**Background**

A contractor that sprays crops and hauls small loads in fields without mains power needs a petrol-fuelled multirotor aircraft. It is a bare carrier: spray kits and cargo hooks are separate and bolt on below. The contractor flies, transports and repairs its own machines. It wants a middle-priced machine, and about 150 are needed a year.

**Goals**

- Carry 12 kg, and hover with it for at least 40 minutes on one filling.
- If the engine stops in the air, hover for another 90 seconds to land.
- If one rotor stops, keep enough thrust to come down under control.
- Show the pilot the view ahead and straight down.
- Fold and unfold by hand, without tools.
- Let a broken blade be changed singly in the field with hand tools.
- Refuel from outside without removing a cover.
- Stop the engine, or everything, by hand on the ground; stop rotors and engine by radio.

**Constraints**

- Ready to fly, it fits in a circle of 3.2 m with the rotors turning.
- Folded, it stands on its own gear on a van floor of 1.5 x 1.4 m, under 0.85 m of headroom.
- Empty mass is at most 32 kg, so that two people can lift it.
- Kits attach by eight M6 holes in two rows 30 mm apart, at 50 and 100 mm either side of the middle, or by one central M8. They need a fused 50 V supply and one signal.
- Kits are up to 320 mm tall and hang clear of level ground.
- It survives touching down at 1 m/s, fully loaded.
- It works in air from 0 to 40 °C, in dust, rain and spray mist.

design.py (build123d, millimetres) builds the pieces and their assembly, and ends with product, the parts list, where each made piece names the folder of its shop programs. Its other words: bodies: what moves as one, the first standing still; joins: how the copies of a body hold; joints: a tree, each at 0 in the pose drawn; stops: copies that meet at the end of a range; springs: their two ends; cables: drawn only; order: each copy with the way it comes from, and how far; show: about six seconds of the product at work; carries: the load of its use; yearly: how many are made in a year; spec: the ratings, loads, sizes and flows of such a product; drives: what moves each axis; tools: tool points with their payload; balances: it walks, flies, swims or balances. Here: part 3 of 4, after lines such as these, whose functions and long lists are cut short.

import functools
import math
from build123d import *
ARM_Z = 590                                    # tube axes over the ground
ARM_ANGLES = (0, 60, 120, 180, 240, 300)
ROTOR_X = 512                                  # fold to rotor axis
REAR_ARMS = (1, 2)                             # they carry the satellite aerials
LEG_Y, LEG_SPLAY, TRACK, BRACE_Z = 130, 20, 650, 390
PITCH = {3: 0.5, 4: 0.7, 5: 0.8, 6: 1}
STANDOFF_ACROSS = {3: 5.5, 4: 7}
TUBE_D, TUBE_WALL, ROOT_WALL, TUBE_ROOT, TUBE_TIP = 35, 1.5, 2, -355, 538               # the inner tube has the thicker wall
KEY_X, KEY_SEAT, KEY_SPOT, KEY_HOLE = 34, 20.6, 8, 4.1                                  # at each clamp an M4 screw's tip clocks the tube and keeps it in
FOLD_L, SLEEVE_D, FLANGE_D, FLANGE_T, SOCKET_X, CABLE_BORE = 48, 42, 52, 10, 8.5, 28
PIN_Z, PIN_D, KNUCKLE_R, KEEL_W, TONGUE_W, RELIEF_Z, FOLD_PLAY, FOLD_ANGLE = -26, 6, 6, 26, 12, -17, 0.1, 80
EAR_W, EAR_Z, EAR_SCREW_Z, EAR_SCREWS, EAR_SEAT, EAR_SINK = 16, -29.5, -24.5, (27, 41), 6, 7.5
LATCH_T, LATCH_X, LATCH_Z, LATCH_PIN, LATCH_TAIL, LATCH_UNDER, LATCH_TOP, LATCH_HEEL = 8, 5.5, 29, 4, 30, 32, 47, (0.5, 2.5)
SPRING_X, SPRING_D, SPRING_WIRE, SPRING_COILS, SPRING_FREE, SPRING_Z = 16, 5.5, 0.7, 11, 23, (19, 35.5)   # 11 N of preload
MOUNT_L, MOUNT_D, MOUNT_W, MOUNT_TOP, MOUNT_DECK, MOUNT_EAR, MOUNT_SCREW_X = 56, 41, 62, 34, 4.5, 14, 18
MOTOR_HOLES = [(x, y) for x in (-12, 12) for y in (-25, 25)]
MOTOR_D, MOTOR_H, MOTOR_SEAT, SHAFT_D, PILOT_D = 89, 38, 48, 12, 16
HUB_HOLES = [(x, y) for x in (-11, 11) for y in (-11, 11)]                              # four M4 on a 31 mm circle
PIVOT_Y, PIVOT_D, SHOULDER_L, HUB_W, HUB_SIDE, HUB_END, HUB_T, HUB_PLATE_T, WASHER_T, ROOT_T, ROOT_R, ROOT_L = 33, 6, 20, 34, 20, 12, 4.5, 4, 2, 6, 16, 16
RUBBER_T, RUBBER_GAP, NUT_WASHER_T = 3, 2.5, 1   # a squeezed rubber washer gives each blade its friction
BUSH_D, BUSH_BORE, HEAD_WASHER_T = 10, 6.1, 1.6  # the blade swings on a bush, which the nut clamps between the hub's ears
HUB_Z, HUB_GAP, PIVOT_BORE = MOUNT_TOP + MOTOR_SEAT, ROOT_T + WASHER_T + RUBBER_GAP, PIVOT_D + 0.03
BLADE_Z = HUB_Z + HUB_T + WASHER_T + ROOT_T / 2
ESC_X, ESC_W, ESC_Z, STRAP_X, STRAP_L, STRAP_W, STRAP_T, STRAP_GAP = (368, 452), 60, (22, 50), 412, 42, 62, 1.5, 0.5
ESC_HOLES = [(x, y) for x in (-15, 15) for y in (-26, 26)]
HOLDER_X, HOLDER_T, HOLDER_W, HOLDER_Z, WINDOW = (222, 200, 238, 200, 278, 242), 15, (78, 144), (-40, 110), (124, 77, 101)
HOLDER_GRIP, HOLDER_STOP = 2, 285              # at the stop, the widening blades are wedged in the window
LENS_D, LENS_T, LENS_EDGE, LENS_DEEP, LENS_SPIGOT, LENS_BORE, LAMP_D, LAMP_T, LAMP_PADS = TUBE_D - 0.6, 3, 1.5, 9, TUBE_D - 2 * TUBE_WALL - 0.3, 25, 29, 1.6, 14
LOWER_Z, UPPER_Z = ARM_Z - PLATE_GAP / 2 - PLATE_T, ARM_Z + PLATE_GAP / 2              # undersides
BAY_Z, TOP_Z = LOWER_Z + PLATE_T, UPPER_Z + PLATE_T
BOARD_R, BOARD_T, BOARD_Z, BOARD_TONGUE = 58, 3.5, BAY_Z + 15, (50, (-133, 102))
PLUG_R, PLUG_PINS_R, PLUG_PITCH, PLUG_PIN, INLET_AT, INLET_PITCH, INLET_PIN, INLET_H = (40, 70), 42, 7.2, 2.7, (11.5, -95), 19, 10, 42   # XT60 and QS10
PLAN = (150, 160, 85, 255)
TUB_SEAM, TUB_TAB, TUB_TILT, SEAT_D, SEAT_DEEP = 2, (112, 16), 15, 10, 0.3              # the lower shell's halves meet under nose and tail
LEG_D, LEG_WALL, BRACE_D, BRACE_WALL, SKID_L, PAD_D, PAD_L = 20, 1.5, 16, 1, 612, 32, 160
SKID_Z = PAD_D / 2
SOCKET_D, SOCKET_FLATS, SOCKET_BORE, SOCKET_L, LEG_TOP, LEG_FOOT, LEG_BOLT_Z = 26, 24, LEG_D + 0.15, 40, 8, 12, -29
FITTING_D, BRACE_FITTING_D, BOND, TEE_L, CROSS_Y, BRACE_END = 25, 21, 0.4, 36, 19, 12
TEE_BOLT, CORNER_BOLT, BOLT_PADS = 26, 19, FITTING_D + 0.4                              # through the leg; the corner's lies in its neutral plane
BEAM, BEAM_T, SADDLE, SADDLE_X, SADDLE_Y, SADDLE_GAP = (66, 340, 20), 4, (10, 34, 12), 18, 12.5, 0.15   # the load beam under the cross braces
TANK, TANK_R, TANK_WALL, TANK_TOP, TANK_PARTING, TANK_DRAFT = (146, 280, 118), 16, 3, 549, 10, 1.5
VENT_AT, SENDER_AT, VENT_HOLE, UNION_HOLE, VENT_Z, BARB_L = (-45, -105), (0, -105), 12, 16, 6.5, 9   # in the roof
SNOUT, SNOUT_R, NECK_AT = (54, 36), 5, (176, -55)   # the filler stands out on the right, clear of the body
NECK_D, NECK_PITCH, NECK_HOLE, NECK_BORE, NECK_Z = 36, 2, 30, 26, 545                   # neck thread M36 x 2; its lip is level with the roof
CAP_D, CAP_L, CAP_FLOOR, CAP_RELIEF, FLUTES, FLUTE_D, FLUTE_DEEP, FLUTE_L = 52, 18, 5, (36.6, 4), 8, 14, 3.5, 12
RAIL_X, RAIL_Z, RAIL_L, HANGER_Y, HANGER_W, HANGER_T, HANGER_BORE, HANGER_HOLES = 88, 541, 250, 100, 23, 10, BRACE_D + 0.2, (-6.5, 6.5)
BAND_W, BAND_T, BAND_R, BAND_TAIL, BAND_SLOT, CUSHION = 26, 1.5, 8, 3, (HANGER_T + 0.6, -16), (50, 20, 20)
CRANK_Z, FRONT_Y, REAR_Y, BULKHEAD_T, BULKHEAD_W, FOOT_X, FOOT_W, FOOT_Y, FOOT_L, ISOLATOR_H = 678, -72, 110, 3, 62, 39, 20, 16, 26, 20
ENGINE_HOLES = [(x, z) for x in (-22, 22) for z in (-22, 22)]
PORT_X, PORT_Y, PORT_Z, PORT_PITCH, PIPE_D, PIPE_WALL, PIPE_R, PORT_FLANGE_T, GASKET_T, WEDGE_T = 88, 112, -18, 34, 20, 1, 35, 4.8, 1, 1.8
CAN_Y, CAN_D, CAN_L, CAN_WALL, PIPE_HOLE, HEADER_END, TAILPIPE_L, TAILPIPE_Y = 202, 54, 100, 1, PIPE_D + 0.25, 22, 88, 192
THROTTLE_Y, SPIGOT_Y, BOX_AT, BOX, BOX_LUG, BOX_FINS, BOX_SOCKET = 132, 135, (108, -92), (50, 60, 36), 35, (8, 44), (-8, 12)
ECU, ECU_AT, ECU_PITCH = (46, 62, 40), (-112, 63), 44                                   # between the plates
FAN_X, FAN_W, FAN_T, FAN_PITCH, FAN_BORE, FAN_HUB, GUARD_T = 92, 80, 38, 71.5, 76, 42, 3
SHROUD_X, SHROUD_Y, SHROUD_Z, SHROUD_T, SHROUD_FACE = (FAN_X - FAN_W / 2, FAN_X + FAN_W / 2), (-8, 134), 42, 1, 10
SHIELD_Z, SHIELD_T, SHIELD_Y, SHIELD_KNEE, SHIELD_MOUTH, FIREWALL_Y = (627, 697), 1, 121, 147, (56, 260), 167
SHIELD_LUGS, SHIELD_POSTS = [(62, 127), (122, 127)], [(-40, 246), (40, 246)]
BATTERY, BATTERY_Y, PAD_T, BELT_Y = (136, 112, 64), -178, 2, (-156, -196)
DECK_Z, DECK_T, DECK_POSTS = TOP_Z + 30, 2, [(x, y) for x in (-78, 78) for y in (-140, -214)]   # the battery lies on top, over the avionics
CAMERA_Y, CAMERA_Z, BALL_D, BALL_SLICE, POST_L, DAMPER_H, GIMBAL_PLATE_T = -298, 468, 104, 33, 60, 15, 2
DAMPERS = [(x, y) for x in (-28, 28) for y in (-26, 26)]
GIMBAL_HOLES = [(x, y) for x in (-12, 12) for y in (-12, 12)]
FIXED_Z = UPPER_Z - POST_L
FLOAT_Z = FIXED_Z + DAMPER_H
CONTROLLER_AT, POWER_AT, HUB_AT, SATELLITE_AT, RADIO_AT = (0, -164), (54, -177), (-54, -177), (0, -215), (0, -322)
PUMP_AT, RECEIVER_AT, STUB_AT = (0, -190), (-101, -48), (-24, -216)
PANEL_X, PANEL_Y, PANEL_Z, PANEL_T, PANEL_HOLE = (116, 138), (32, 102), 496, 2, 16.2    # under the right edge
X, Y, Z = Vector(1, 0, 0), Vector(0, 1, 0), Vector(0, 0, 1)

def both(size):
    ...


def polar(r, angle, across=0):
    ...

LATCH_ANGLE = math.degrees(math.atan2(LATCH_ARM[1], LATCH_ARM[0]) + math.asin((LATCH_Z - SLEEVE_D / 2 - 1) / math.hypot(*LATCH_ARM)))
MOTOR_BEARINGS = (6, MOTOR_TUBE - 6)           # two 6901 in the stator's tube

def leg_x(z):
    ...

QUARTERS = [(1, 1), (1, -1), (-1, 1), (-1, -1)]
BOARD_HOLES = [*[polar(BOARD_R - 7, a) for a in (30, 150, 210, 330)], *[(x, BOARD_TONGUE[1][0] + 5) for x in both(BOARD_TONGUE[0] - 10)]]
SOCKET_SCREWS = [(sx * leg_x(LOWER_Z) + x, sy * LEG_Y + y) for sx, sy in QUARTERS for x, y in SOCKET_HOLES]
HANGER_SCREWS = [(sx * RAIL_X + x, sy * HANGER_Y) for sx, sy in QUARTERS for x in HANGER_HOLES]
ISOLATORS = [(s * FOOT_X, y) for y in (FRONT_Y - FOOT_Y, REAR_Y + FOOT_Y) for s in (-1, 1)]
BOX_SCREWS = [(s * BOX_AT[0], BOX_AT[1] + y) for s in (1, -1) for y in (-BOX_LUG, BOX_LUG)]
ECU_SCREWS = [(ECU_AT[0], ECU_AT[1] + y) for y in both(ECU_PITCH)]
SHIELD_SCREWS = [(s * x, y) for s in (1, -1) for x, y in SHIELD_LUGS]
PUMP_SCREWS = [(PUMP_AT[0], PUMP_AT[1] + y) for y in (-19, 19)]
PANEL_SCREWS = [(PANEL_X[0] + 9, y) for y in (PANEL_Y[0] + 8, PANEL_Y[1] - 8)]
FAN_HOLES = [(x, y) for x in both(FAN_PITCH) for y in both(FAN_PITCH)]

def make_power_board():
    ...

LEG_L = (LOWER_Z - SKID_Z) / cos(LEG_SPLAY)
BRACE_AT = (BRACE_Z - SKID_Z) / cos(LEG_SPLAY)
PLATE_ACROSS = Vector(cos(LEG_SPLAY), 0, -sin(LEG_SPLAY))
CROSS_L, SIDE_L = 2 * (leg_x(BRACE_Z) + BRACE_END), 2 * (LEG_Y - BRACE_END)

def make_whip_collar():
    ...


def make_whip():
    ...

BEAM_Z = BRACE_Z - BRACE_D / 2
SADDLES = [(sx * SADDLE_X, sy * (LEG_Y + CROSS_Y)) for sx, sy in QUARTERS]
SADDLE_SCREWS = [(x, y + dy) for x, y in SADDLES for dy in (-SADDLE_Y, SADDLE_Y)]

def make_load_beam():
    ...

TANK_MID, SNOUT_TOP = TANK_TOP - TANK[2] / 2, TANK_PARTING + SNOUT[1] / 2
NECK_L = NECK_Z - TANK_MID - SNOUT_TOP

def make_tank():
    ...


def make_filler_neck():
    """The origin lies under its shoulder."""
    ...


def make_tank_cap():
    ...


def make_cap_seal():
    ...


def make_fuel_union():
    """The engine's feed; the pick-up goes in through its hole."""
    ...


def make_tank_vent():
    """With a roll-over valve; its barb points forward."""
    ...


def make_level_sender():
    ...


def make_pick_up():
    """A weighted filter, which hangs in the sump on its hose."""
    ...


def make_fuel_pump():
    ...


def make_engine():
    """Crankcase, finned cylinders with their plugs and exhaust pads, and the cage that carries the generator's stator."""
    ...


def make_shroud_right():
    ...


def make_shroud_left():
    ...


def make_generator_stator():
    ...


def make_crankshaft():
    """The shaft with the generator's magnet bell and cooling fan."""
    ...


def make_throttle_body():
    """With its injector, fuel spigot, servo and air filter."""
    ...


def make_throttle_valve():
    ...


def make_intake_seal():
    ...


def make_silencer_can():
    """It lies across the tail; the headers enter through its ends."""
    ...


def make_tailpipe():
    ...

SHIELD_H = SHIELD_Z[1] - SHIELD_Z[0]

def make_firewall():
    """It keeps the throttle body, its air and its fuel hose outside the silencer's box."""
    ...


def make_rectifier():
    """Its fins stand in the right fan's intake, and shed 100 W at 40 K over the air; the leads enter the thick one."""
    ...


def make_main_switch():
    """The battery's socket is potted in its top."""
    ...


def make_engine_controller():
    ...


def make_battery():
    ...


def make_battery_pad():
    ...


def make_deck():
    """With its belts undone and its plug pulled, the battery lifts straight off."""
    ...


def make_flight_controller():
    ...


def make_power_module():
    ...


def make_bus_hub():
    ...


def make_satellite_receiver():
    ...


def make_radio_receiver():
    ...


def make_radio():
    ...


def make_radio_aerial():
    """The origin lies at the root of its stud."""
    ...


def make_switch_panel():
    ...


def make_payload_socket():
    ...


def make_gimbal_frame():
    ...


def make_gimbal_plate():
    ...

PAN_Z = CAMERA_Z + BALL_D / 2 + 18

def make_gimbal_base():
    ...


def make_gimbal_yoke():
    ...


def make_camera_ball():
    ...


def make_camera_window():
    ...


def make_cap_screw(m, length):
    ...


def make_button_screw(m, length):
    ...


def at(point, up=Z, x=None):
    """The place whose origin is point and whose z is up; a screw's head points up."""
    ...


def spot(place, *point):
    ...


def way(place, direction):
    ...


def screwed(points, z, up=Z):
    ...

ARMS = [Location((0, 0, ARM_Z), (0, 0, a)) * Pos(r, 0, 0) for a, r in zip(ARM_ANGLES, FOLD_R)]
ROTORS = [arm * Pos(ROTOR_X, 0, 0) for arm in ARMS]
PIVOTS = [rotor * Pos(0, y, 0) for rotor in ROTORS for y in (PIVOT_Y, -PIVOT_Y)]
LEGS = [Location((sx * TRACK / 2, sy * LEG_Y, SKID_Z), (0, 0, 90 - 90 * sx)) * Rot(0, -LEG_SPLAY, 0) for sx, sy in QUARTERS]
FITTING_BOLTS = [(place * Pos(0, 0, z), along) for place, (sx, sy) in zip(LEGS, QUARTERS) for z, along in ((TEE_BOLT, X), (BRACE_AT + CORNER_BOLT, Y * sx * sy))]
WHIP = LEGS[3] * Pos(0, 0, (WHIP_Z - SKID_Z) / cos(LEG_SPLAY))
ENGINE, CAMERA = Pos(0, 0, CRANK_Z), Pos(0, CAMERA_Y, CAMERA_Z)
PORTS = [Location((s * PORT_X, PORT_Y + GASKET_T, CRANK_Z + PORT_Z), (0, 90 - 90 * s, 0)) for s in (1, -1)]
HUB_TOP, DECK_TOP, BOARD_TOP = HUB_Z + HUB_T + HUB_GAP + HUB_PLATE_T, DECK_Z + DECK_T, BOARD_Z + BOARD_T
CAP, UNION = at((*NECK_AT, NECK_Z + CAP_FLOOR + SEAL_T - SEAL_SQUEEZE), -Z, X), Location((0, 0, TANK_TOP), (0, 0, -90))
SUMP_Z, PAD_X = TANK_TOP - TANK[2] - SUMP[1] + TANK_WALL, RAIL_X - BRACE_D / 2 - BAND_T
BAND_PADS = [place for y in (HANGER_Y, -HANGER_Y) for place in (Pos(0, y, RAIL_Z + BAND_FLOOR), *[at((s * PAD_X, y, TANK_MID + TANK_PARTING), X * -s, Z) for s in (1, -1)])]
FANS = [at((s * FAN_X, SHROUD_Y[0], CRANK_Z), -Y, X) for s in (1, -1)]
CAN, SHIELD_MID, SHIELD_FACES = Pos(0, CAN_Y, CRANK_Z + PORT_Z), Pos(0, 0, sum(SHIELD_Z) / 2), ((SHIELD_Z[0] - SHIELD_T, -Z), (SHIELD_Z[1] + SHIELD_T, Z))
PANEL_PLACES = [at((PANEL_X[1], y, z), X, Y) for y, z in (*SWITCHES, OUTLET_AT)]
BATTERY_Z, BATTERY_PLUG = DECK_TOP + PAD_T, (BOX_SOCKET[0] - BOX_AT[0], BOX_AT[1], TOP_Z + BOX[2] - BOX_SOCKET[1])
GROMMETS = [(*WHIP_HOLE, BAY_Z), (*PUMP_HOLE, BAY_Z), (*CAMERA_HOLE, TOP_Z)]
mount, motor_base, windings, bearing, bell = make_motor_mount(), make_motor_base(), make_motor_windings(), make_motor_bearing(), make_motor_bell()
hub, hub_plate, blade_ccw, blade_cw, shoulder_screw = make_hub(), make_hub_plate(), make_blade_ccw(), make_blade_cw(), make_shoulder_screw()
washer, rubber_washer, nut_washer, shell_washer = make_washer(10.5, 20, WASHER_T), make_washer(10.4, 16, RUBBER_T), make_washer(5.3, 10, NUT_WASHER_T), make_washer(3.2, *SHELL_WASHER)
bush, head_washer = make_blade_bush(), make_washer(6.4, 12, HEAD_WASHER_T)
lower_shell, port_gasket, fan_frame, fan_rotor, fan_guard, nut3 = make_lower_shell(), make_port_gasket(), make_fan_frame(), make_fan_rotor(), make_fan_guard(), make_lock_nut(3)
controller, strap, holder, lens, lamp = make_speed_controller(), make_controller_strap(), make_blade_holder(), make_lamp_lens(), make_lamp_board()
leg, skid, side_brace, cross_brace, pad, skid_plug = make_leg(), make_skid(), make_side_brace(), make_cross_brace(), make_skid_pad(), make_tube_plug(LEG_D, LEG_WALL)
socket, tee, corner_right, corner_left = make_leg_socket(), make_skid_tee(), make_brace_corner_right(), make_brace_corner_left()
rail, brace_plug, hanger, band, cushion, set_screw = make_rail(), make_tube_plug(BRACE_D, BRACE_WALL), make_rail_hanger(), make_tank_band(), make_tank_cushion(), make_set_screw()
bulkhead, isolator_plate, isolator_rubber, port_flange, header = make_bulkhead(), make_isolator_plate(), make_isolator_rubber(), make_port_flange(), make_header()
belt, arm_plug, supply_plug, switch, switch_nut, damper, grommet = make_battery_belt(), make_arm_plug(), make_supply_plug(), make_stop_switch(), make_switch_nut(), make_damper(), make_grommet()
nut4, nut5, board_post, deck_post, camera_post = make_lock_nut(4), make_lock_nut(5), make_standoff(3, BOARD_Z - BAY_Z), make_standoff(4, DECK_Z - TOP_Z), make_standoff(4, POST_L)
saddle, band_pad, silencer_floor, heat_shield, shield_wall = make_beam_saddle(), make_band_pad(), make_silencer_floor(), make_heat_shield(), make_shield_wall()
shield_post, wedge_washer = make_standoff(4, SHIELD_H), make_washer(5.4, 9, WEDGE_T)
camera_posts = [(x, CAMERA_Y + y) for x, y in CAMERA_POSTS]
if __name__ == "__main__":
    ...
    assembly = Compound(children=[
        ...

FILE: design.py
        *[rotor * at((x, -MOUNT_EAR / 2, EAR_SCREW_Z), -Y) * make_cap_screw(4, 14) for rotor in ROTORS for x in (-MOUNT_SCREW_X, MOUNT_SCREW_X)],  # Mount screw
        *[arm * at((x, side * KEY_SEAT, 0), Y * side) * make_button_screw(4, 5) for arm in ARMS for x, side in ((-KEY_X, 1), (KEY_X, -1), (ROTOR_X, -1))],  # Key screw
        *[rotor * Pos(0, 0, MOUNT_TOP) * motor_base for rotor in ROTORS],  # Motor base
        *[rotor * Pos(0, 0, MOUNT_TOP) * windings for rotor in ROTORS],  # Motor windings
        *[rotor * Pos(0, 0, MOUNT_TOP + z) * bearing for rotor in ROTORS for z in MOTOR_BEARINGS],  # Motor bearing
        *[rotor * Pos(0, 0, MOUNT_TOP) * bell for rotor in ROTORS],  # Motor bell
        *[rotor * at((x, y, MOUNT_TOP - MOUNT_DECK), -Z) * make_cap_screw(4, 12) for rotor in ROTORS for x, y in MOTOR_HOLES],  # Motor screw
        *[rotor * Pos(0, 0, HUB_Z) * hub for rotor in ROTORS],  # Hub
        *[rotor * Pos(0, 0, HUB_TOP - HUB_PLATE_T) * hub_plate for rotor in ROTORS],  # Hub plate
        *[rotor * Pos(x, y, HUB_TOP) * make_button_screw(4, 30) for rotor in ROTORS for x, y in HUB_HOLES],  # Hub screw
        *[pivot * Location((0, 0, BLADE_Z), (0, 0, 180)) * blade_ccw for k, pivot in enumerate(PIVOTS) if k // 2 % 2 == 0],  # Blade CCW
        *[pivot * Location((0, 0, BLADE_Z), (0, 0, 180)) * blade_cw for k, pivot in enumerate(PIVOTS) if k // 2 % 2 == 1],  # Blade CW
        *[pivot * Pos(0, 0, HUB_Z + HUB_T) * bush for pivot in PIVOTS],  # Blade bush
        *[pivot * Pos(0, 0, HUB_Z + HUB_T) * washer for pivot in PIVOTS],  # Blade washer
        *[pivot * Pos(0, 0, BLADE_Z + (ROOT_T + RUBBER_GAP - RUBBER_T) / 2) * rubber_washer for pivot in PIVOTS],  # Friction washer
        *[pivot * Pos(0, 0, HUB_TOP) * head_washer for pivot in PIVOTS],  # Head washer
        *[pivot * Pos(0, 0, HUB_TOP + HEAD_WASHER_T - SHOULDER_L) * shoulder_screw for pivot in PIVOTS],  # Blade bolt
        *[pivot * at((0, 0, HUB_Z), -Z) * nut_washer for pivot in PIVOTS],  # Nut washer
        *[pivot * at((0, 0, HUB_Z - NUT_WASHER_T), -Z) * nut5 for pivot in PIVOTS],  # Blade nut
        *[arm * at((TUBE_TIP, 0, 0), X) * lens for arm in ARMS],  # Lamp lens
        *[arm * at((TUBE_TIP - LENS_DEEP - LAMP_T, 0, 0), X, Y) * lamp for arm in ARMS],  # Lamp board
        *[arm * Pos(x, 0, 0) * holder for arm, x in zip(ARMS, HOLDER_X)],  # Blade holder

        *[place * Pos(0, 0, LEG_L) * socket for place in LEGS],  # Leg socket
        *[place * make_cap_screw(4, 10) for place in screwed(SOCKET_SCREWS, BAY_Z)],  # Socket screw
        *[place * leg for place in LEGS],  # Leg
        *[place * at((0, sx * sy * SOCKET_FLATS / 2, LEG_L + LEG_BOLT_Z), Y * sx * sy) * make_cap_screw(4, 30) for place, (sx, sy) in zip(LEGS, QUARTERS)],  # Leg bolt
        *[place * at((0, -sx * sy * SOCKET_FLATS / 2, LEG_L + LEG_BOLT_Z), -Y * sx * sy) * nut4 for place, (sx, sy) in zip(LEGS, QUARTERS)],  # Leg nut
        *[place * tee for place in LEGS],  # Skid tee
        *[LEGS[k] * Pos(0, 0, BRACE_AT) * corner_right for k in (0, 3)],  # Brace corner right
        *[LEGS[k] * Pos(0, 0, BRACE_AT) * corner_left for k in (1, 2)],  # Brace corner left
        *[place * at(out * BOLT_PADS / 2, out) * make_button_screw(3, 30) for place, out in FITTING_BOLTS],  # Fitting bolt
        *[place * at(-out * BOLT_PADS / 2, -out) * nut3 for place, out in FITTING_BOLTS],  # Fitting nut
        *[Pos(s * TRACK / 2, 0, SKID_Z) * skid for s in (1, -1)],  # Skid
        *[Location((sx * TRACK / 2, sy * (SKID_L / 2 - PAD_L), SKID_Z), (0, 0, 90 - 90 * sy)) * pad for sx, sy in QUARTERS],  # Skid pad
        *[at((sx * TRACK / 2, sy * SKID_L / 2, SKID_Z), Y * sy) * skid_plug for sx, sy in QUARTERS],  # Skid plug
        *[Pos(s * leg_x(BRACE_Z), 0, BRACE_Z) * side_brace for s in (1, -1)],  # Side brace
        *[Pos(0, s * (LEG_Y + CROSS_Y), BRACE_Z) * cross_brace for s in (1, -1)],  # Cross brace
        *[at((sx * CROSS_L / 2, sy * (LEG_Y + CROSS_Y), BRACE_Z), X * sx) * brace_plug for sx, sy in QUARTERS],  # Brace plug
        WHIP * make_whip_collar(),  # Whip collar-1
        WHIP * at(PLATE_ACROSS * 12, PLATE_ACROSS) * make_whip(),  # Whip aerial-1
        Pos(0, 0, BEAM_Z) * make_load_beam(),  # Load beam-1
        *[Pos(x, y, BRACE_Z) * saddle for x, y in SADDLES],  # Beam saddle
        *[place * make_cap_screw(4, 12) for place in screwed(SADDLE_SCREWS, BEAM_Z - BEAM_T, -Z)],  # Saddle screw

        *[Pos(sx * RAIL_X, sy * HANGER_Y, RAIL_Z) * hanger for sx, sy in QUARTERS],  # Rail hanger
        *[place * make_cap_screw(4, 10) for place in screwed(HANGER_SCREWS, BAY_Z)],  # Hanger screw
        *[Pos(s * RAIL_X, 0, RAIL_Z) * rail for s in (1, -1)],  # Rail
        *[at((sx * RAIL_X, sy * RAIL_L / 2, RAIL_Z), Y * sy) * brace_plug for sx, sy in QUARTERS],  # Rail plug
        *[at((sx * RAIL_X, sy * HANGER_Y, RAIL_Z - BRACE_D / 2 - 5), -Z) * set_screw for sx, sy in QUARTERS],  # Rail set screw
        *[Pos(0, s * HANGER_Y, RAIL_Z) * band for s in (1, -1)],  # Tank band
        *[place * band_pad for place in BAND_PADS],  # Band pad
        *[Pos(0, s * 50, LOWER_Z - CUSHION[2]) * cushion for s in (1, -1)],  # Tank cushion
        Pos(0, 0, TANK_MID) * make_tank(),  # Tank-1
        Pos(*NECK_AT, NECK_Z - NECK_L) * make_filler_neck(),  # Filler neck-1
        CAP * make_tank_cap(),  # Tank cap-1
        CAP * Pos(0, 0, CAP_FLOOR) * make_cap_seal(),  # Cap seal-1
        UNION * make_fuel_union(),  # Fuel union-1
        Pos(0, 0, SUMP_Z) * make_pick_up(),  # Pick-up-1
        Pos(*VENT_AT, TANK_TOP) * make_tank_vent(),  # Tank vent-1
        Pos(*SENDER_AT, TANK_TOP) * make_level_sender(),  # Level sender-1
        Pos(*PUMP_AT, LOWER_Z) * make_fuel_pump(),  # Fuel pump-1
        *[place * make_button_screw(3, 6) for place in screwed(PUMP_SCREWS, LOWER_Z - 3, -Z)],  # Pump screw

        ENGINE * make_engine(),  # Engine-1
        ENGINE * make_shroud_right(),  # Shroud right-1
        ENGINE * make_shroud_left(),  # Shroud left-1
        ENGINE * make_generator_stator(),  # Generator stator-1
        ENGINE * make_crankshaft(),  # Crankshaft-1
        ENGINE * make_throttle_body(),  # Throttle body-1
        ENGINE * make_throttle_valve(),  # Throttle valve-1
        ENGINE * at((0, REAR_Y + BULKHEAD_T / 2, 0), Y) * make_intake_seal(),  # Intake seal-1
        *[Location((0, y, CRANK_Z), (0, 0, turn)) * bulkhead for y, turn in ((FRONT_Y, 180), (REAR_Y, 0))],  # Bulkhead
        *[ENGINE * at((x, FRONT_Y - BULKHEAD_T, z), -Y) * make_cap_screw(5, 10) for x, z in ENGINE_HOLES],  # Engine screw
        *[ENGINE * at((x, REAR_Y + BULKHEAD_T + 4, z), Y) * make_cap_screw(5, 16) for x, z in ENGINE_HOLES],  # Throttle screw
        *[place * isolator_plate for place in screwed(ISOLATORS, TOP_Z) + screwed(ISOLATORS, TOP_Z + ISOLATOR_H, -Z)],  # Isolator plate
        *[place * isolator_rubber for place in screwed(ISOLATORS, TOP_Z)],  # Isolator rubber
        *[place * make_button_screw(6, 8) for place in screwed(ISOLATORS, UPPER_Z, -Z) + screwed(ISOLATORS, TOP_Z + ISOLATOR_H + BULKHEAD_T)],  # Isolator screw
        *[port * at((0, -GASKET_T, 0), Y, X) * port_gasket for port in PORTS],  # Port gasket
        *[port * at((0, 0, 0), Y, X) * port_flange for port in PORTS],  # Port flange
        *[port * Pos(0, 1, 0) * header for port in PORTS],  # Header
        *[port * at((0, PORT_FLANGE_T, z), Y) * wedge_washer for port in PORTS for z in both(PORT_PITCH)],  # Port washer
        *[port * at((0, PORT_FLANGE_T + WEDGE_T, z), Y) * make_cap_screw(5, 16) for port in PORTS for z in both(PORT_PITCH)],  # Port screw
        CAN * make_silencer_can(),  # Silencer can-1
        *[CAN * at((s * CAN_L / 2, 0, 0), X * s) * silencer_floor for s in (1, -1)],  # Silencer floor
        CAN * at((0, TAILPIPE_Y - CAN_Y, 0), Y) * make_tailpipe(),  # Tailpipe-1
        *[Pos(0, 0, z) * heat_shield for z in (SHIELD_Z[0] - SHIELD_T, SHIELD_Z[1])],  # Heat shield
        *[SHIELD_MID * Rot(0, turn, 0) * shield_wall for turn in (0, 180)],  # Shield wall
        SHIELD_MID * make_firewall(),  # Firewall-1
        *[place * shield_post for place in screwed(SHIELD_POSTS, SHIELD_Z[0])],  # Shield standoff
        *[place * make_button_screw(3, 8) for z, up in SHIELD_FACES for place in screwed(SHIELD_SCREWS, z, up)],  # Shield screw
        *[place * make_button_screw(4, 8) for z, up in SHIELD_FACES for place in screwed(SHIELD_POSTS, z, up)],  # Standoff screw
        *[place * fan_frame for place in FANS],  # Fan frame
        *[place * fan_rotor for place in FANS],  # Fan rotor
        *[place * at((0, 0, FAN_T + GUARD_T), -Z, X) * fan_guard for place in FANS],  # Fan guard
        *[place * Pos(x, y, FAN_T + GUARD_T) * make_cap_screw(4, 50) for place in FANS for x, y in FAN_HOLES],  # Fan bolt
        Pos(*BOX_AT, TOP_Z) * make_rectifier(),  # Rectifier-1
        Pos(-BOX_AT[0], BOX_AT[1], TOP_Z) * make_main_switch(),  # Main switch-1
        Pos(*ECU_AT, BAY_Z) * make_engine_controller(),  # Engine controller-1
        *[place * make_cap_screw(3, 8) for place in screwed(ECU_SCREWS, LOWER_Z, -Z)],  # Controller screw
        *[place * make_button_screw(3, 6) for place in screwed(BOX_SCREWS, TOP_Z + 3)],  # Box screw

        Pos(0, 0, BOARD_Z) * make_power_board(),  # Power board-1
        *[place * board_post for place in screwed(BOARD_HOLES, BAY_Z)],  # Board standoff
        *[place * make_cap_screw(3, 8) for place in screwed(BOARD_HOLES, LOWER_Z, -Z) + screwed(BOARD_HOLES, BOARD_TOP)],  # Board screw
        *[Location((*polar(PLUG_R[0], a), BOARD_TOP), (0, 0, a)) * arm_plug for a in ARM_ANGLES],  # Arm plug
        *[Pos(s * INLET_AT[0], INLET_AT[1], BOARD_TOP) * supply_plug for s in (-1, 1)],  # Supply plug
        Pos(*BATTERY_PLUG) * supply_plug,  # Battery plug-1
        Pos(0, 0, 0) * make_switch_panel(),  # Switch panel-1
        *[place * make_button_screw(3, 6) for place in screwed(PANEL_SCREWS, LOWER_Z - PANEL_T, -Z)],  # Panel screw
        *[place * switch for place in PANEL_PLACES[:2]],  # Stop switch
        PANEL_PLACES[2] * make_payload_socket(),  # Payload socket-1
        *[place * at((0, 0, -PANEL_T), -Z, X) * switch_nut for place in PANEL_PLACES],  # Switch nut
        *[Pos(*point) * grommet for point in GROMMETS],  # Grommet
        Pos(0, BATTERY_Y, DECK_TOP) * make_battery_pad(),  # Battery pad-1
        Pos(0, BATTERY_Y, BATTERY_Z) * make_battery(),  # Battery-1
        *[Pos(0, y, DECK_TOP) * belt for y in BELT_Y],  # Battery belt
        *[place * deck_post for place in screwed(DECK_POSTS, TOP_Z)],  # Deck standoff
        Pos(0, 0, DECK_Z) * make_deck(),  # Deck-1
        *[place * make_cap_screw(4, 10) for place in screwed(DECK_POSTS, UPPER_Z, -Z) + screwed(DECK_POSTS, DECK_TOP)],  # Deck screw
        Pos(*CONTROLLER_AT, TOP_Z) * make_flight_controller(),  # Flight controller-1
        Pos(*POWER_AT, TOP_Z) * make_power_module(),  # Power module-1
        Pos(*HUB_AT, TOP_Z) * make_bus_hub(),  # Bus hub-1
        Pos(*SATELLITE_AT, TOP_Z) * make_satellite_receiver(),  # Satellite receiver-1
        Pos(*RADIO_AT, TOP_Z) * make_radio(),  # Radio-1
        at((*STUB_AT, LOWER_Z), -Z) * make_radio_aerial(),  # Radio aerial-1
        Pos(*RECEIVER_AT, BAY_Z) * make_radio_receiver(),  # Radio receiver-1

        *[place * camera_post for place in screwed(camera_posts, FIXED_Z)],  # Camera post
        *[place * make_cap_screw(4, 10) for place in screwed(camera_posts, TOP_Z) + screwed(camera_posts, FIXED_Z - GIMBAL_PLATE_T, -Z)],  # Post screw
        Pos(0, CAMERA_Y, FIXED_Z - GIMBAL_PLATE_T) * make_gimbal_frame(),  # Gimbal frame-1
        *[Pos(x, CAMERA_Y + y, FIXED_Z) * damper for x, y in DAMPERS],  # Damper
        Pos(0, CAMERA_Y, FLOAT_Z) * make_gimbal_plate(),  # Gimbal plate-1
        *[Pos(x, CAMERA_Y + y, FLOAT_Z + GIMBAL_PLATE_T) * make_cap_screw(3, 8) for x, y in GIMBAL_HOLES],  # Gimbal screw
        CAMERA * make_gimbal_base(),  # Gimbal base-1
        CAMERA * make_gimbal_yoke(),  # Gimbal yoke-1
        CAMERA * make_camera_ball(),  # Camera ball-1
        CAMERA * at((0, -BALL_D / 2 - 11, 0), -Y) * make_camera_window(),  # Camera window-1
    ])


# ---- The product
def made(folder, material, finish, **more):
    return {"folder": folder, "material": material, "finish": finish, **more}


def unit(name, material, finish, grams, **more):
    return {"bought": name, "material": material, "finish": finish, "grams": grams, **more}


def thread(m, start, along, depth, male=False, pitch=None):
    return {"male": male, "d": m, "pitch": pitch or PITCH[m], "from": list(start), "to": list(Vector(start) + Vector(along) * depth)}


def standoff(m, length, metal, grams):
    threads = [thread(m, (0, 0, 0), Z, min(length / 2, 12)), thread(m, (0, 0, length), -Z, min(length / 2, 12))]
    return unit(f"hexagon standoff M{m} x {length:g}, female-female, {STANDOFF_ACROSS[m]} across flats, {metal}", metal, "brass" if metal == "brass" else "black anodised", grams, threads=threads)


def copies(piece, first, count=1):
    return [f"{piece}-{first + k}" for k in range(count)]


def of_arm(k, piece, count=1):
    return copies(piece, count * k + 1, count)


def inner_tube_of(k):
    return f"Rear inner tube-{REAR_ARMS.index(k) + 1}" if k in REAR_ARMS else f"Inner tube-{k + 1 - sum(r < k for r in REAR_ARMS)}"


def blades_of(k):
    return of_arm(k // 2, "Blade CW" if k % 2 else "Blade CCW", 2)


ALU, STRONG, SHEET, STAINLESS, BLACK, RED = "aluminium 6061-T6", "aluminium 7075-T6", "aluminium 5052-H32", "stainless steel 304", "black anodised", "#d0262e anodised"
MOTOR = "brushless outrunner motor 8318, 100 KV, 50 V 60 A, two sealed 6901 bearings"
GENERATOR = "two-stroke petrol flat twin engine 124 cc with cooling shrouds and a brushless starter-generator motor, 50 V 6 kW"
THROTTLE = "throttle body 24 mm with injector, air filter and servo, 5 V"
GIMBAL = "two-axis ball camera gimbal with two brushless servo motors and encoders, 12 V 12 W"
FAN = "axial fan 80 x 80 x 38, ribbed frame, 36 to 60 V 1.2 A, 240 m3/h free and 135 m3/h at 700 Pa, for air to 70 C"
ISOLATOR = "rubber buffer mount 20 x 20 M6, two tapped holes"

SCREWS = {
    "ISO4762 M3x8": ("Strap screw", "Board screw", "Gimbal screw", "Controller screw"), "ISO4762 M4x10": ("Clamp screw", "Socket screw", "Hanger screw", "Deck screw", "Post screw"),
    "ISO4762 M4x12": ("Motor screw", "Saddle screw"), "ISO4762 M4x14": ("Fold screw", "Mount screw"), "ISO4762 M4x30": ("Leg bolt",), "ISO4762 M4x40": ("Clamp bolt",), "ISO4762 M4x50": ("Fan bolt",),
    "ISO4762 M5x10": ("Engine screw",), "ISO4762 M5x16": ("Throttle screw", "Port screw"), "ISO7380 M3x6": ("Shell screw", "Canopy screw", "Cleat screw", "Pump screw", "Box screw", "Panel screw"),
    "ISO7380 M3x8": ("Shield screw",), "ISO7380 M3x30": ("Fitting bolt",), "ISO7380 M4x5": ("Key screw",), "ISO7380 M4x8": ("Standoff screw",), "ISO7380 M4x12": ("Root key screw",),
    "ISO7380 M4x30": ("Hub screw",), "ISO7380 M6x8": ("Isolator screw",), "ISO4026 M4x5": ("Rail set screw",), "ISO10511 M3": ("Fitting nut",), "ISO10511 M4": ("Leg nut",), "ISO7040 M5": ("Blade nut",),
    "NYLON M10": ("Blade washer",), "ISO7089 M5": ("Nut washer",), "ISO7089 M6": ("Head washer",), "DIN6799 5": ("Fold clip",)}
pieces = {
    "Lower plate": made("lower_plate", STRONG, BLACK),                   # full thrust puts 45 MPa in the plates, and 200 if the root clamps are slack
    "Upper plate": made("upper_plate", STRONG, BLACK),
    "Root clamp": made("root_clamp", ALU, BLACK),
    "Lower shell": made("lower_shell", "ASA", "#b0141f plastic"),
    "Canopy": made("canopy", "ASA", "#ee1430 plastic"),
    "Roof vent": made("roof_vent", "PA12", "black plastic"),
    "Canopy cleat": made("canopy_cleat", SHEET, "aluminium"),
    "Inner tube": made("inner_tube", ALU, BLACK),
    "Rear inner tube": made("rear_inner_tube", ALU, BLACK),
    "Outer tube": made("outer_tube", ALU, BLACK),
    "Aerial collar": made("aerial_collar", "PA12", "black plastic"),
    "Fold fork": made("fold_fork", ALU, RED),
    "Fold tongue": made("fold_tongue", ALU, RED),
    "Fold pin": made("fold_pin", "stainless steel 420", "stainless steel"),
    "Latch": made("latch", STRONG, RED),
    "Latch spring": made("latch_spring", STAINLESS, "stainless steel"),
    "Controller strap": made("controller_strap", SHEET, BLACK),
    "Motor mount": made("motor_mount", "aluminium 6063-T6", BLACK),
    "Hub": made("hub", ALU, BLACK),
    "Hub plate": made("hub_plate", ALU, BLACK),
    "Blade bush": made("blade_bush", "stainless steel 303", "stainless steel"),
    "Blade CCW": made("blade_ccw", "PA6-GF30", "#8d919b plastic"),
    "Blade CW": made("blade_cw", "PA6-GF30", "#8d919b plastic"),
    "Lamp lens": made("lamp_lens", "acrylic", "white plastic"),
    "Lamp board": made("lamp_board", "FR4", "white plastic"),
    "Blade holder": made("blade_holder", "foam", "#3c3b38 foam"),
    "Leg socket": made("leg_socket", ALU, BLACK),
    "Leg": made("leg", STRONG, BLACK),
    "Skid tee": made("skid_tee", "PA12", "black plastic"),
    "Brace corner right": made("brace_corner_right", ALU, BLACK),
    "Brace corner left": made("brace_corner_left", ALU, BLACK),
    "Skid": made("skid", ALU, BLACK),
    "Skid pad": made("skid_pad", "foam", "#56565c foam"),
    "Side brace": made("side_brace", ALU, BLACK),
    "Cross brace": made("cross_brace", STRONG, BLACK),                   # a loaded touchdown puts 306 MPa in it
    "Whip collar": made("whip_collar", "PA12", "black plastic"),
    "Load beam": made("load_beam", SHEET, BLACK),
    "Beam saddle": made("beam_saddle", ALU, BLACK),
    "Rail hanger": made("rail_hanger", ALU, BLACK),
    "Rail": made("rail", ALU, BLACK),
    "Tank band": made("tank_band", SHEET, BLACK),
    "Tank cushion": made("tank_cushion", "foam", "black foam"),          # closed-cell NBR sponge, which bears petrol, squeezed by a third
    "Band pad": made("band_pad", "foam", "black foam"),                  # the same sponge
    "Tank": made("tank", "HDPE", "black plastic"),
    "Tank cap": made("tank_cap", ALU, BLACK, threads=[thread(NECK_D, (0, 0, CAP_L), -Z, 9, False, NECK_PITCH)]),
    "Cap seal": made("cap_seal", "rubber NBR", "black rubber"),
    "Bulkhead": made("bulkhead", SHEET, BLACK),
    "Fan guard": made("fan_guard", "PA12", "black plastic"),
    "Port flange": made("port_flange", STAINLESS, "stainless steel"),
    "Header": made("header", STAINLESS, "stainless steel"),
    "Silencer can": made("silencer_can", STAINLESS, "stainless steel"),
    "Silencer floor": made("silencer_floor", STAINLESS, "stainless steel"),
    "Tailpipe": made("tailpipe", STAINLESS, "stainless steel"),
    "Heat shield": made("heat_shield", SHEET, "aluminium"),
    "Shield wall": made("shield_wall", SHEET, "aluminium"),
    "Firewall": made("firewall", SHEET, "aluminium"),
    "Switch panel": made("switch_panel", SHEET, BLACK),
    "Power board": made("power_board", "FR4", "green plastic"),
    "Battery pad": made("battery_pad", "foam", "black foam"),
    "Deck": made("deck", ALU, BLACK),
    "Gimbal frame": made("gimbal_frame", ALU, BLACK),
    "Gimbal plate": made("gimbal_plate", ALU, BLACK),

    "Motor base": unit(MOTOR, "aluminium", BLACK, 95, threads=[thread(4, (x, y, 0), Z, 8) for x, y in MOTOR_HOLES]),
    "Motor windings": unit(MOTOR, "copper on silicon steel", "copper", 330),
    "Motor bearing": unit(MOTOR, "steel", "steel", 10),
    "Motor bell": unit(MOTOR, "aluminium and steel", BLACK, 215, threads=[thread(4, (x, y, MOTOR_SEAT), -Z, 12.5) for x, y in HUB_HOLES]),
    "Speed controller": unit("potted brushless speed controller 50 V 80 A, with a cradle for 35 mm tube", "aluminium", BLACK, 190, threads=[thread(3, (STRAP_X + x, y, ESC_Z[0]), Z, 8) for x, y in ESC_HOLES]),
    "Blade bolt": unit("shoulder screw 6 x 20, M5, ISO 7379, 12.9", "alloy steel 12.9", "blackened steel", 8.2, threads=[thread(5, (0, 0, -2.4), -Z, 7.1, True)]),
    "Latch pin": unit("hardened dowel pin 4 m6 x 20, steel, ISO 8734", "hardened steel, 60 HRC", "ground steel", 2),
    **dict.fromkeys(("Shell washer", "Canopy washer"), unit("large or penny washer ISO7093 M3, 9 x 0.8, zinc steel", "mild steel", "blackened steel", 0.35)),
    "Friction washer": unit("rubber washer 10.4 x 16 x 3, EPDM, 60 Shore A", "rubber EPDM", "black rubber", 0.4),
    "Satellite aerial": unit("helical satellite aerial 18 x 46", "plastic", "black plastic", 18),
    "Whip aerial": unit("whip aerial 2.4 GHz", "plastic", "black plastic", 3),
    "Skid plug": unit("ribbed end plug for 20 x 1.5 round tube", "polyethylene", "black plastic", 1.5, flexible=True),
    **dict.fromkeys(("Brace plug", "Rail plug"), unit("ribbed end plug for 16 x 1 round tube", "polyethylene", "black plastic", 1, flexible=True)),
    "Fuel union": unit("push-in tank elbow with two barbs for 3 mm hose in a barbed NBR bush, for a 16 mm hole", "rubber NBR", "black rubber", 5, flexible=True),
    "Filler neck": unit("spin-weld filler neck M36 x 2 for a 30 mm hole, HDPE", "HDPE", "black plastic", 13, threads=[thread(NECK_D, (0, 0, NECK_L), -Z, 13, True, NECK_PITCH)]),
    "Pick-up": unit("weighted fuel pick-up filter 14 x 10, for 3 mm hose", "sintered bronze", "bronze", 10),
    "Level sender": unit("push-in capacitive fuel level sender in a barbed NBR bush, for a 12 mm hole, 5 V", "rubber NBR", "black rubber", 12, flexible=True),
    "Tank vent": unit("push-in roll-over tank vent in a barbed NBR bush, for a 12 mm hole", "rubber NBR", "black rubber", 3, flexible=True),
    "Fuel pump": unit("fuel pump with filter and pressure regulator, 12 V 8 W, 3 bar", "aluminium", "aluminium", 85),
    "Engine": unit(GENERATOR, "aluminium", "aluminium", 3100, threads=[
        *[thread(5, (x, y, z), along, depth) for x, z in ENGINE_HOLES for y, along, depth in ((FRONT_Y, Y, 8), (REAR_Y, -Y, 11))],
        *[thread(5, (s * PORT_X, PORT_Y, PORT_Z + z), -Y, 10) for s in (1, -1) for z in both(PORT_PITCH)]]),
    **{name: unit(GENERATOR, "aluminium", "aluminium", 170, threads=[
        *[thread(4, (s * FAN_X + x, SHROUD_Y[0], z), Y, SHROUD_FACE) for x, z in FAN_HOLES],
        *[thread(3, (s * x, y, z - CRANK_Z), along, 8) for x, y in SHIELD_LUGS for z, along in zip(SHIELD_Z, (Z, -Z))]]) for name, s in (("Shroud right", 1), ("Shroud left", -1))},
    "Port gasket": unit("exhaust port gasket of the engine, graphite on a steel core, 1 mm", "graphite on steel", "dark grey paint", 2),
    "Port washer": unit("wedge-locking washer pair M5, 5.4 x 9 x 1.8, stainless steel", "stainless steel", "stainless steel", 0.5),      # thread locker does not bear the ports' heat
    "Generator stator": unit(GENERATOR, "copper on silicon steel", "copper", 1150),
    "Crankshaft": unit(GENERATOR, "steel", "blackened steel", 1500),
    "Throttle body": unit(THROTTLE, "aluminium", "dark grey paint", 240),
    "Throttle valve": unit(THROTTLE, "brass", "brass", 12),
    "Intake seal": {"bought": "ORING 27x3.5", "material": "rubber FKM"},
    "Fan frame": unit(FAN, "pbt, glass-filled", "black plastic", 140),
    "Fan rotor": unit(FAN, "pbt, glass-filled, on a steel ring magnet", "dark grey plastic", 90),
    "Isolator plate": unit(ISOLATOR, "zinc steel", "zinc steel", 5.8, threads=[thread(6, (0, 0, 0), Z, 6)]),
    "Isolator rubber": unit(ISOLATOR, "rubber, 55 shore a", "black rubber", 5.6, flexible=True),
    "Rectifier": unit("three-phase synchronous rectifier and starter drive, 50 V 120 A, with charge current control", "aluminium", BLACK, 420),
    "Main switch": unit("solid-state battery switch with pre-charge, current sensor and stop input, 60 V 300 A", "aluminium", BLACK, 220),
    "Engine controller": unit("engine control unit with twin ignition, 12 V 20 W", "aluminium", BLACK, 330, threads=[thread(3, (0, y, 0), Z, 7) for y in both(ECU_PITCH)]),
    "Battery": unit("lithium polymer battery 12S 44.4 V 6 Ah 45C, with protection board, thermistor and 300 A fuse", "plastic", "#2b4a7a plastic", 2000),
    "Battery belt": unit("hook-and-loop strap 20 mm", "fabric", "black fabric", 9, flexible=True),
    "Flight controller": unit("flight controller with gyroscopes, accelerometers, compass and barometer, 5 V 4 W", "aluminium", "dark grey paint", 90),
    "Power module": unit("power module with two inputs, 50 V and 12 V, to 5 V 3 A", "aluminium", BLACK, 40),
    "Bus hub": unit("CAN bus hub, 5 V 1 W", "plastic", "black plastic", 35),
    "Satellite receiver": unit("two-aerial RTK satellite receiver, 5 V 2 W", "aluminium", BLACK, 30),
    "Radio": unit("video and data radio with fan, 12 V 8 W", "aluminium", BLACK, 110),
    "Radio aerial": unit("stub aerial 5.8 GHz with an M5 stud", "plastic", "black plastic", 6, threads=[thread(5, (0, 0, 0), -Z, 6, True)]),
    "Radio receiver": unit("radio control receiver 2.4 GHz, 5 V 0.5 W", "plastic", "black plastic", 12),
    # Only a plug's socket is soldered in the board; the two are drawn mated, as one piece
    "Arm plug": unit("XT60 plug and board socket, 60 A", "nylon", "yellow plastic", 8),
    **dict.fromkeys(("Supply plug", "Battery plug"), unit("QS10 anti-spark plug and socket, two 10 mm bullets, 180 A and 300 A for a minute", "nylon", "black plastic", 55)),
    "Stop switch": unit("mushroom stop switch with 16 mm bush and 29 mm head, latching, one make and one break contact, 3 A", "plastic", "red plastic", 23, threads=[thread(16, (0, 0, 0), -Z, 11, True, 1)]),
    "Payload socket": unit("round panel socket with 16 mm bush, three pins, 125 V 7 A", "zinc", "nickel plated", 9, threads=[thread(16, (0, 0, 0), -Z, 9, True, 1)]),
    "Switch nut": unit("switch nut M16 x 1", "brass", "nickel plated", 2.8, threads=[thread(16, (0, 0, 0), Z, 3, False, 1)]),
    "Grommet": unit("push-in rubber grommet with a barb, 16 across, bore 6, for a 12 mm hole in 3 mm plate", "rubber", "black rubber", 0.7, flexible=True),
    "Board standoff": standoff(3, BOARD_Z - BAY_Z, "brass", 2.6),
    "Deck standoff": standoff(4, DECK_Z - TOP_Z, "aluminium", 2.6),
    "Shield standoff": standoff(4, SHIELD_H, "aluminium", 6),
    "Camera post": standoff(4, POST_L, "aluminium", 5),
    "Damper": unit("silicone damping ball 16 x 15 for 8 mm holes", "silicone", "#8a2028 rubber", 2, flexible=True),
    "Gimbal base": unit(GIMBAL, "aluminium", BLACK, 130, threads=[thread(3, (x, y, FLOAT_Z - CAMERA_Z), -Z, 7) for x, y in GIMBAL_HOLES]),
    "Gimbal yoke": unit(GIMBAL, "aluminium", "#101018 paint", 230),
    "Camera ball": unit(GIMBAL, "aluminium", "#101018 paint", 380),
    "Camera window": unit(GIMBAL, "glass", "#38405c glass", 8),
    **{name: {"bought": size} for size, names in SCREWS.items() for name in names},
}

bodies, joints, stops, joins, springs, drives, cables = {"frame": []}, [], [], [], [], [], []
THRUST = 142                                   # newtons from one rotor at full speed
# A blade holder slides inward off the tips; outward, the widening blades stop it.
HOLDER_PARK = FOLD_L + HOLDER_T / 2


def hinge(name, on, place, point, axis, **more):
    return {"name": name, "type": "hinge", "on": on, "moves": name, "at": spot(place, *point), "axis": way(place, axis), **more}


def put(names, direction, travel, place=Pos()):
    return {"put": [names] if isinstance(names, str) else names, "from": way(place, Vector(direction)), "travel": travel}


def group(name, first, steps):
    return {"group": name, "steps": [{"put": [first] if isinstance(first, str) else first}, *steps]}


for k, arm in enumerate(ARMS):
    n, inner = k + 1, inner_tube_of(k)
    catch, pivot = of_arm(k, "Latch pin", 2)
    bodies[f"fold {n}"] = [f"{piece}-{n}" for piece in ("Fold tongue", "Latch spring", "Outer tube", "Speed controller", "Controller strap", "Motor mount", "Motor base", "Motor windings", "Lamp lens", "Lamp board")]
    bodies[f"fold {n}"] += [pivot, *of_arm(k, "Fold screw", 4)[2:], *of_arm(k, "Strap screw", 4), *of_arm(k, "Mount screw", 2), *of_arm(k, "Key screw", 3)[1:], *of_arm(k, "Motor bearing", 2), *of_arm(k, "Motor screw", 4)]
    bodies[f"latch {n}"], bodies[f"holder {n}"] = [f"Latch-{n}"], [f"Blade holder-{n}"]
    bodies[f"rotor {n}"] = [f"Motor bell-{n}", f"Hub-{n}", f"Hub plate-{n}", *of_arm(k, "Hub screw", 4)]
    bodies[f"rotor {n}"] += [copy for piece in ("Blade bush", "Blade washer", "Friction washer", "Head washer", "Blade bolt", "Nut washer", "Blade nut") for copy in of_arm(k, piece, 2)]
    travel = [HOLDER_X[k] - HOLDER_STOP, HOLDER_X[k] - HOLDER_PARK]
    parked = {f"holder {n}": travel[1]}
    joints += [
        hinge(f"fold {n}", "frame", arm, (0, 0, PIN_Z), Y, range=[0, FOLD_ANGLE], after={f"latch {n}": LATCH_ANGLE}, holds_by=[f"Latch-{n}", catch]),
        hinge(f"latch {n}", f"fold {n}", arm, (LATCH_X, 0, LATCH_Z), Y, range=[0, LATCH_ANGLE]),
        {**hinge(f"holder {n}", f"fold {n}", arm, (HOLDER_X[k], 0, 0), -X), "type": "slide", "range": travel, "holds_by": [f"Blade holder-{n}", f"Outer tube-{n}"]},
        hinge(f"rotor {n}", f"fold {n}", arm, (ROTOR_X, 0, MOUNT_TOP), -Z if k % 2 else Z, after=parked)]
    for j, (side, copy) in enumerate(zip((1, -1), blades_of(k))):
        name = f"blade {n}{'ab'[j]}"
        bodies[name] = [copy]
        joints.append(hinge(name, f"rotor {n}", arm, (ROTOR_X, side * PIVOT_Y, BLADE_Z), -Z * side, range=[0, 180], after=parked, holds_by=[of_arm(k, "Friction washer", 2)[j], copy]))
        stops += [{"joint": name, "at": end, "between": [copy, f"Hub-{n}"]} for end in (0, 180)]
    stops += [{"joint": f"fold {n}", "at": end, "between": [f"Fold tongue-{n}", f"Fold fork-{n}"]} for end in (0, FOLD_ANGLE)]
    stops += [{"joint": f"holder {n}", "at": end, "between": [f"Blade holder-{n}", copy]} for end, copy in zip(travel, (blades_of(k)[k % 2], f"Fold tongue-{n}"))]
    stops += [{"joint": f"latch {n}", "at": end, "between": [f"Latch-{n}", copy]} for end, copy in ((0, catch), (LATCH_ANGLE, f"Fold tongue-{n}"))]
    springs.append({"copy": f"Latch spring-{n}", "from": [f"fold {n}", spot(arm, SPRING_X, 0, SPRING_Z[0])], "to": [f"latch {n}", spot(arm, SPRING_X, 0, SPRING_Z[1])]})
    # 0.095 N m/A: 36 A for good and 60 A at peak. Hover at 45.5 kg takes 2,650 rpm and 2.6 N m; full thrust, 1.9 times that weight, 3,650 rpm and 4.9 N m
    drives.append({"joint": f"rotor {n}", "by": [f"Motor base-{n}", f"Motor bell-{n}"], "rated": 3.4, "peak": 5.7, "speed": 3650 * 6})
    joins += [[f"Fold fork-{n}", inner, "clamp"], [f"Fold tongue-{n}", f"Outer tube-{n}", "clamp"], [f"Motor mount-{n}", f"Outer tube-{n}", "clamp"], [f"Controller strap-{n}", f"Outer tube-{n}", "clamp"],
              [catch, f"Fold fork-{n}", "press"], [pivot, f"Fold tongue-{n}", "press"], [f"Lamp lens-{n}", f"Outer tube-{n}", "glue"], [f"Lamp board-{n}", f"Lamp lens-{n}", "glue"],
              [f"Arm plug-{n}", "Power board-1", "solder"], *[[f"Root clamp-{2 * k + j}", inner, "clamp"] for j in (1, 2)]]

bodies.update({"camera pan": ["Gimbal yoke-1"], "camera tilt": ["Camera ball-1", "Camera window-1"], "crankshaft": ["Crankshaft-1"], "throttle": ["Throttle valve-1"]})
joints += [hinge("camera pan", "frame", CAMERA, (0, 0, PAN_Z - CAMERA_Z), Z, range=[-150, 150]), hinge("camera tilt", "camera pan", CAMERA, (0, 0, 0), X, range=[-15, 90]),
           hinge("crankshaft", "frame", ENGINE, (0, 0, 0), Y), hinge("throttle", "frame", ENGINE, (0, THROTTLE_Y, 0), X, range=[0, 80])]
for n, place in enumerate(FANS, 1):
    bodies[f"fan {n}"] = [f"Fan rotor-{n}"]
    joints.append(hinge(f"fan {n}", "frame", place, (0, 0, FAN_T / 2), Z))
drives += [{"joint": "camera pan", "by": ["Gimbal base-1", "Gimbal yoke-1"], "rated": 0.15, "peak": 0.3, "speed": 90},
           {"joint": "camera tilt", "by": ["Gimbal yoke-1", "Camera ball-1"], "rated": 0.15, "peak": 0.3, "speed": 90},
           {"joint": "crankshaft", "by": ["Engine-1", "Crankshaft-1"], "rated": 8, "peak": 10, "speed": 8000 * 6},
           {"joint": "throttle", "by": ["Throttle body-1", "Throttle valve-1"], "rated": 0.3, "peak": 0.5, "speed": 400}]

CORNERS = ["Brace corner right-1", "Brace corner left-1", "Brace corner left-2", "Brace corner right-2"]
for k, corner in enumerate(CORNERS):
    n, side = k + 1, k // 2 + 1
    joins += [[f"Skid tee-{n}", f"Skid-{side}", "glue"], [f"Skid pad-{n}", f"Skid-{side}", "glue"], [f"Skid plug-{n}", f"Skid-{side}", "press"],
              [f"Rail plug-{n}", f"Rail-{side}", "press"], [f"Brace plug-{n}", f"Cross brace-{k % 2 + 1}", "press"],
              [corner, f"Side brace-{side}", "glue"], [corner, f"Cross brace-{k % 2 + 1}", "glue"],
              [f"Damper-{n}", "Gimbal frame-1", "snap"], [f"Damper-{n}", "Gimbal plate-1", "snap"]]
for n in (1, 2):
    joins += [[f"Aerial collar-{n}", f"Rear inner tube-{n}", "glue"], [f"Satellite aerial-{n}", f"Aerial collar-{n}", "glue"], [f"Roof vent-{n}", "Canopy-1", "glue"],
              [f"Tank cushion-{n}", "Lower plate-1", "glue"], [f"Supply plug-{n}", "Power board-1", "solder"], *[[pad, f"Tank band-{n}", "glue"] for pad in of_arm(n - 1, "Band pad", 3)],
              [f"Battery belt-{n}", "Battery-1", "tie"], [f"Battery belt-{n}", "Deck-1", "tie"],       # closed by hooks and loops
              [f"Header-{n}", f"Port flange-{n}", "weld"], [f"Header-{n}", f"Silencer floor-{n}", "weld"], [f"Silencer floor-{n}", "Silencer can-1", "weld"],       # TIG
              [f"Shield wall-{n}", "Heat shield-1", "weld"]]
joins += [["Tailpipe-1", "Silencer can-1", "weld"], ["Firewall-1", "Heat shield-1", "weld"], ["Battery plug-1", "Main switch-1", "glue"],       # its socket is potted
          ["Whip collar-1", "Leg-4", "glue"], ["Whip aerial-1", "Whip collar-1", "glue"], ["Battery pad-1", "Deck-1", "glue"],
          ["Grommet-1", "Lower plate-1", "snap"], ["Grommet-2", "Lower plate-1", "snap"], ["Grommet-3", "Upper plate-1", "snap"],
          *[[f"{name}-1", "Tank-1", "snap"] for name in ("Tank vent", "Fuel union", "Level sender")], ["Filler neck-1", "Tank-1", "weld"],
          ["Radio-1", "Upper plate-1", "glue"], ["Radio receiver-1", "Lower plate-1", "glue"],
          *[[f"{name}-1", "Upper plate-1", "glue"] for name in ("Flight controller", "Power module", "Bus hub", "Satellite receiver")]]


def arm_steps(k):
    n, arm = k + 1, ARMS[k]
    fold_screws, keys = of_arm(k, "Fold screw", 4), of_arm(k, "Key screw", 3)
    aerial = [put(f"Aerial collar-{k}", -X, 320, arm), put(f"Satellite aerial-{k}", Z, 20)] if k in REAR_ARMS else []
    return [
        group(f"lamp {n}", f"Lamp lens-{n}", [put(f"Lamp board-{n}", -X, 10, arm)]),
        group(f"propeller {n}", f"Hub-{n}", [
            put(of_arm(k, "Blade washer", 2), Z, 15), put(blades_of(k), Z, 30), put(of_arm(k, "Blade bush", 2), Z, 15), put(of_arm(k, "Friction washer", 2), Z, 10),
            put(f"Hub plate-{n}", Z, 10), put(of_arm(k, "Head washer", 2), Z, 10), put(of_arm(k, "Blade bolt", 2), Z, 35), put(of_arm(k, "Nut washer", 2), -Z, 15), put(of_arm(k, "Blade nut", 2), -Z, 15)]),
        group(f"arm {n}", f"Fold fork-{n}", [
            put(f"Fold tongue-{n}", X, 20, arm), put(f"Fold pin-{n}", -Y, 35, arm), put(f"Fold clip-{n}", -Z, 15), put(f"Latch pin-{2 * k + 1}", Y, 25, arm),
            put(f"Latch spring-{n}", Z, 20), put(f"Latch-{n}", Z, 20), put(f"Latch pin-{2 * k + 2}", Y, 25, arm),
            put(inner_tube_of(k), -X, 50, arm), put(f"Outer tube-{n}", X, 50, arm), put([keys[0], *fold_screws[:2]], Y, 25, arm), put([keys[1], *fold_screws[2:]], -Y, 25, arm), *aerial,
            put(f"Speed controller-{n}", Z, 20), put(f"Controller strap-{n}", -Z, 45), put(of_arm(k, "Strap screw", 4), -Z, 15),
            put(f"Motor mount-{n}", X, 60, arm), put([keys[2], *of_arm(k, "Mount screw", 2)], -Y, 20, arm), put(f"@lamp {n}", X, 20, arm),
            put([f"Motor base-{n}", f"Motor windings-{n}", *of_arm(k, "Motor bearing", 2), f"Motor bell-{n}"], Z, 20), put(of_arm(k, "Motor screw", 4), -Z, 20),
            put(f"@propeller {n}", Z, 20), put(of_arm(k, "Hub screw", 4), Z, 35)])]


def side_steps(side):
    """One side of the landing gear: two legs, their brace and their skid."""
    rear, front = 2 * side - 1, 2 * side
    leg = LEGS[rear - 1]
    whip = [put("Whip collar-1", Z, 120, leg), put("Whip aerial-1", PLATE_ACROSS, 15, leg)] if side == 2 else []
    return [
        group(f"brace {side}", f"Side brace-{side}", [put(CORNERS[rear - 1], Y, 30), put(CORNERS[front - 1], -Y, 30)]),
        group(f"gear {side}", f"Skid-{side}", [
            put(f"Skid tee-{rear}", Y, 200), put(f"Skid tee-{front}", -Y, 200), put(f"Skid pad-{rear}", Y, 170), put(f"Skid pad-{front}", -Y, 170),
            put(f"Skid plug-{rear}", Y, 20), put(f"Skid plug-{front}", -Y, 20), put(copies("Leg", rear, 2), Z, 35, leg), put(f"@brace {side}", Z, 210, leg),
            *[put(f"Fitting {piece}-{k + 1}", FITTING_BOLTS[k][1] * sense, travel, leg) for piece, sense, travel in (("bolt", 1, 35), ("nut", -1, 12)) for k in range(4 * side - 4, 4 * side)], *whip])]


def shell_step(n, side):
    return {**put(f"Lower shell-{n}", -Z, 100, side * Rot(0, -TUB_TILT, 0)), "turn": {"at": spot(side, PLAN[0] - 2, 0, ARM_Z + 2), "axis": way(side, -Y), "angle": TUB_TILT}}


order = [
    *[step for k in range(6) for step in arm_steps(k)], *side_steps(1), *side_steps(2),
    group("board", "Power board-1", [put(copies("Arm plug", 1, 6) + copies("Supply plug", 1, 2), Z, 15)]),
    group("top", "Upper plate-1", [
        *[put([f"Isolator plate-{n}", f"Isolator rubber-{n}", f"Isolator plate-{n + 4}"], Z, 10) for n in (1, 2, 3, 4)], put(copies("Isolator screw", 1, 4), -Z, 15),
        put(copies("Canopy cleat", 1, 6), Z, 10), put(copies("Cleat screw", 1, 12), Z, 25), put(copies("Deck standoff", 1, 4), Z, 10), put(copies("Deck screw", 1, 4), -Z, 15),
        put("Grommet-3", Z, 10), put("Radio-1", Z, 10)]),
    group("silencer", "Silencer can-1", [put("Tailpipe-1", Y, 45), put("Silencer floor-1", X, 10), put("Silencer floor-2", -X, 10), put("Header-1", X, 35), put("Header-2", -X, 35), put(copies("Port flange", 1, 2), -Y, 10)]),
    group("tray", "Heat shield-1", [put([*copies("Shield wall", 1, 2), "Firewall-1"], Z, 10), put(copies("Shield standoff", 1, 2), Z, 10), put(copies("Standoff screw", 1, 2), -Z, 12)]),
    group("power unit", ["Engine-1", "Shroud right-1", "Shroud left-1", "Generator stator-1", "Crankshaft-1"], [
        put("Bulkhead-1", -Y, 15), put(copies("Engine screw", 1, 4), -Y, 15), put("Bulkhead-2", Y, 15), put("Intake seal-1", Y, 10),
        put(["Throttle body-1", "Throttle valve-1"], Y, 15), put(copies("Throttle screw", 1, 4), Y, 60),
        put(copies("Port gasket", 1, 2), Y, 30), put("@silencer", Y, 70), put(copies("Port washer", 1, 4), Y, 20), put(copies("Port screw", 1, 4), Y, 30),
        put("@tray", -Z, 80), put(copies("Shield screw", 1, 4), -Z, 12), put("Heat shield-2", Z, 30), put([*copies("Shield screw", 5, 4), *copies("Standoff screw", 3, 2)], Z, 12),
        *[put([f"Fan frame-{n}", f"Fan rotor-{n}"], -Y, 70) for n in (1, 2)], put(copies("Fan guard", 1, 2), -Y, 10), put(copies("Fan bolt", 1, 8), -Y, 55)]),
    group("cap", "Tank cap-1", [put("Cap seal-1", -Z, 20)]), group("vessel", "Tank-1", [put("Filler neck-1", Z, 10)]),
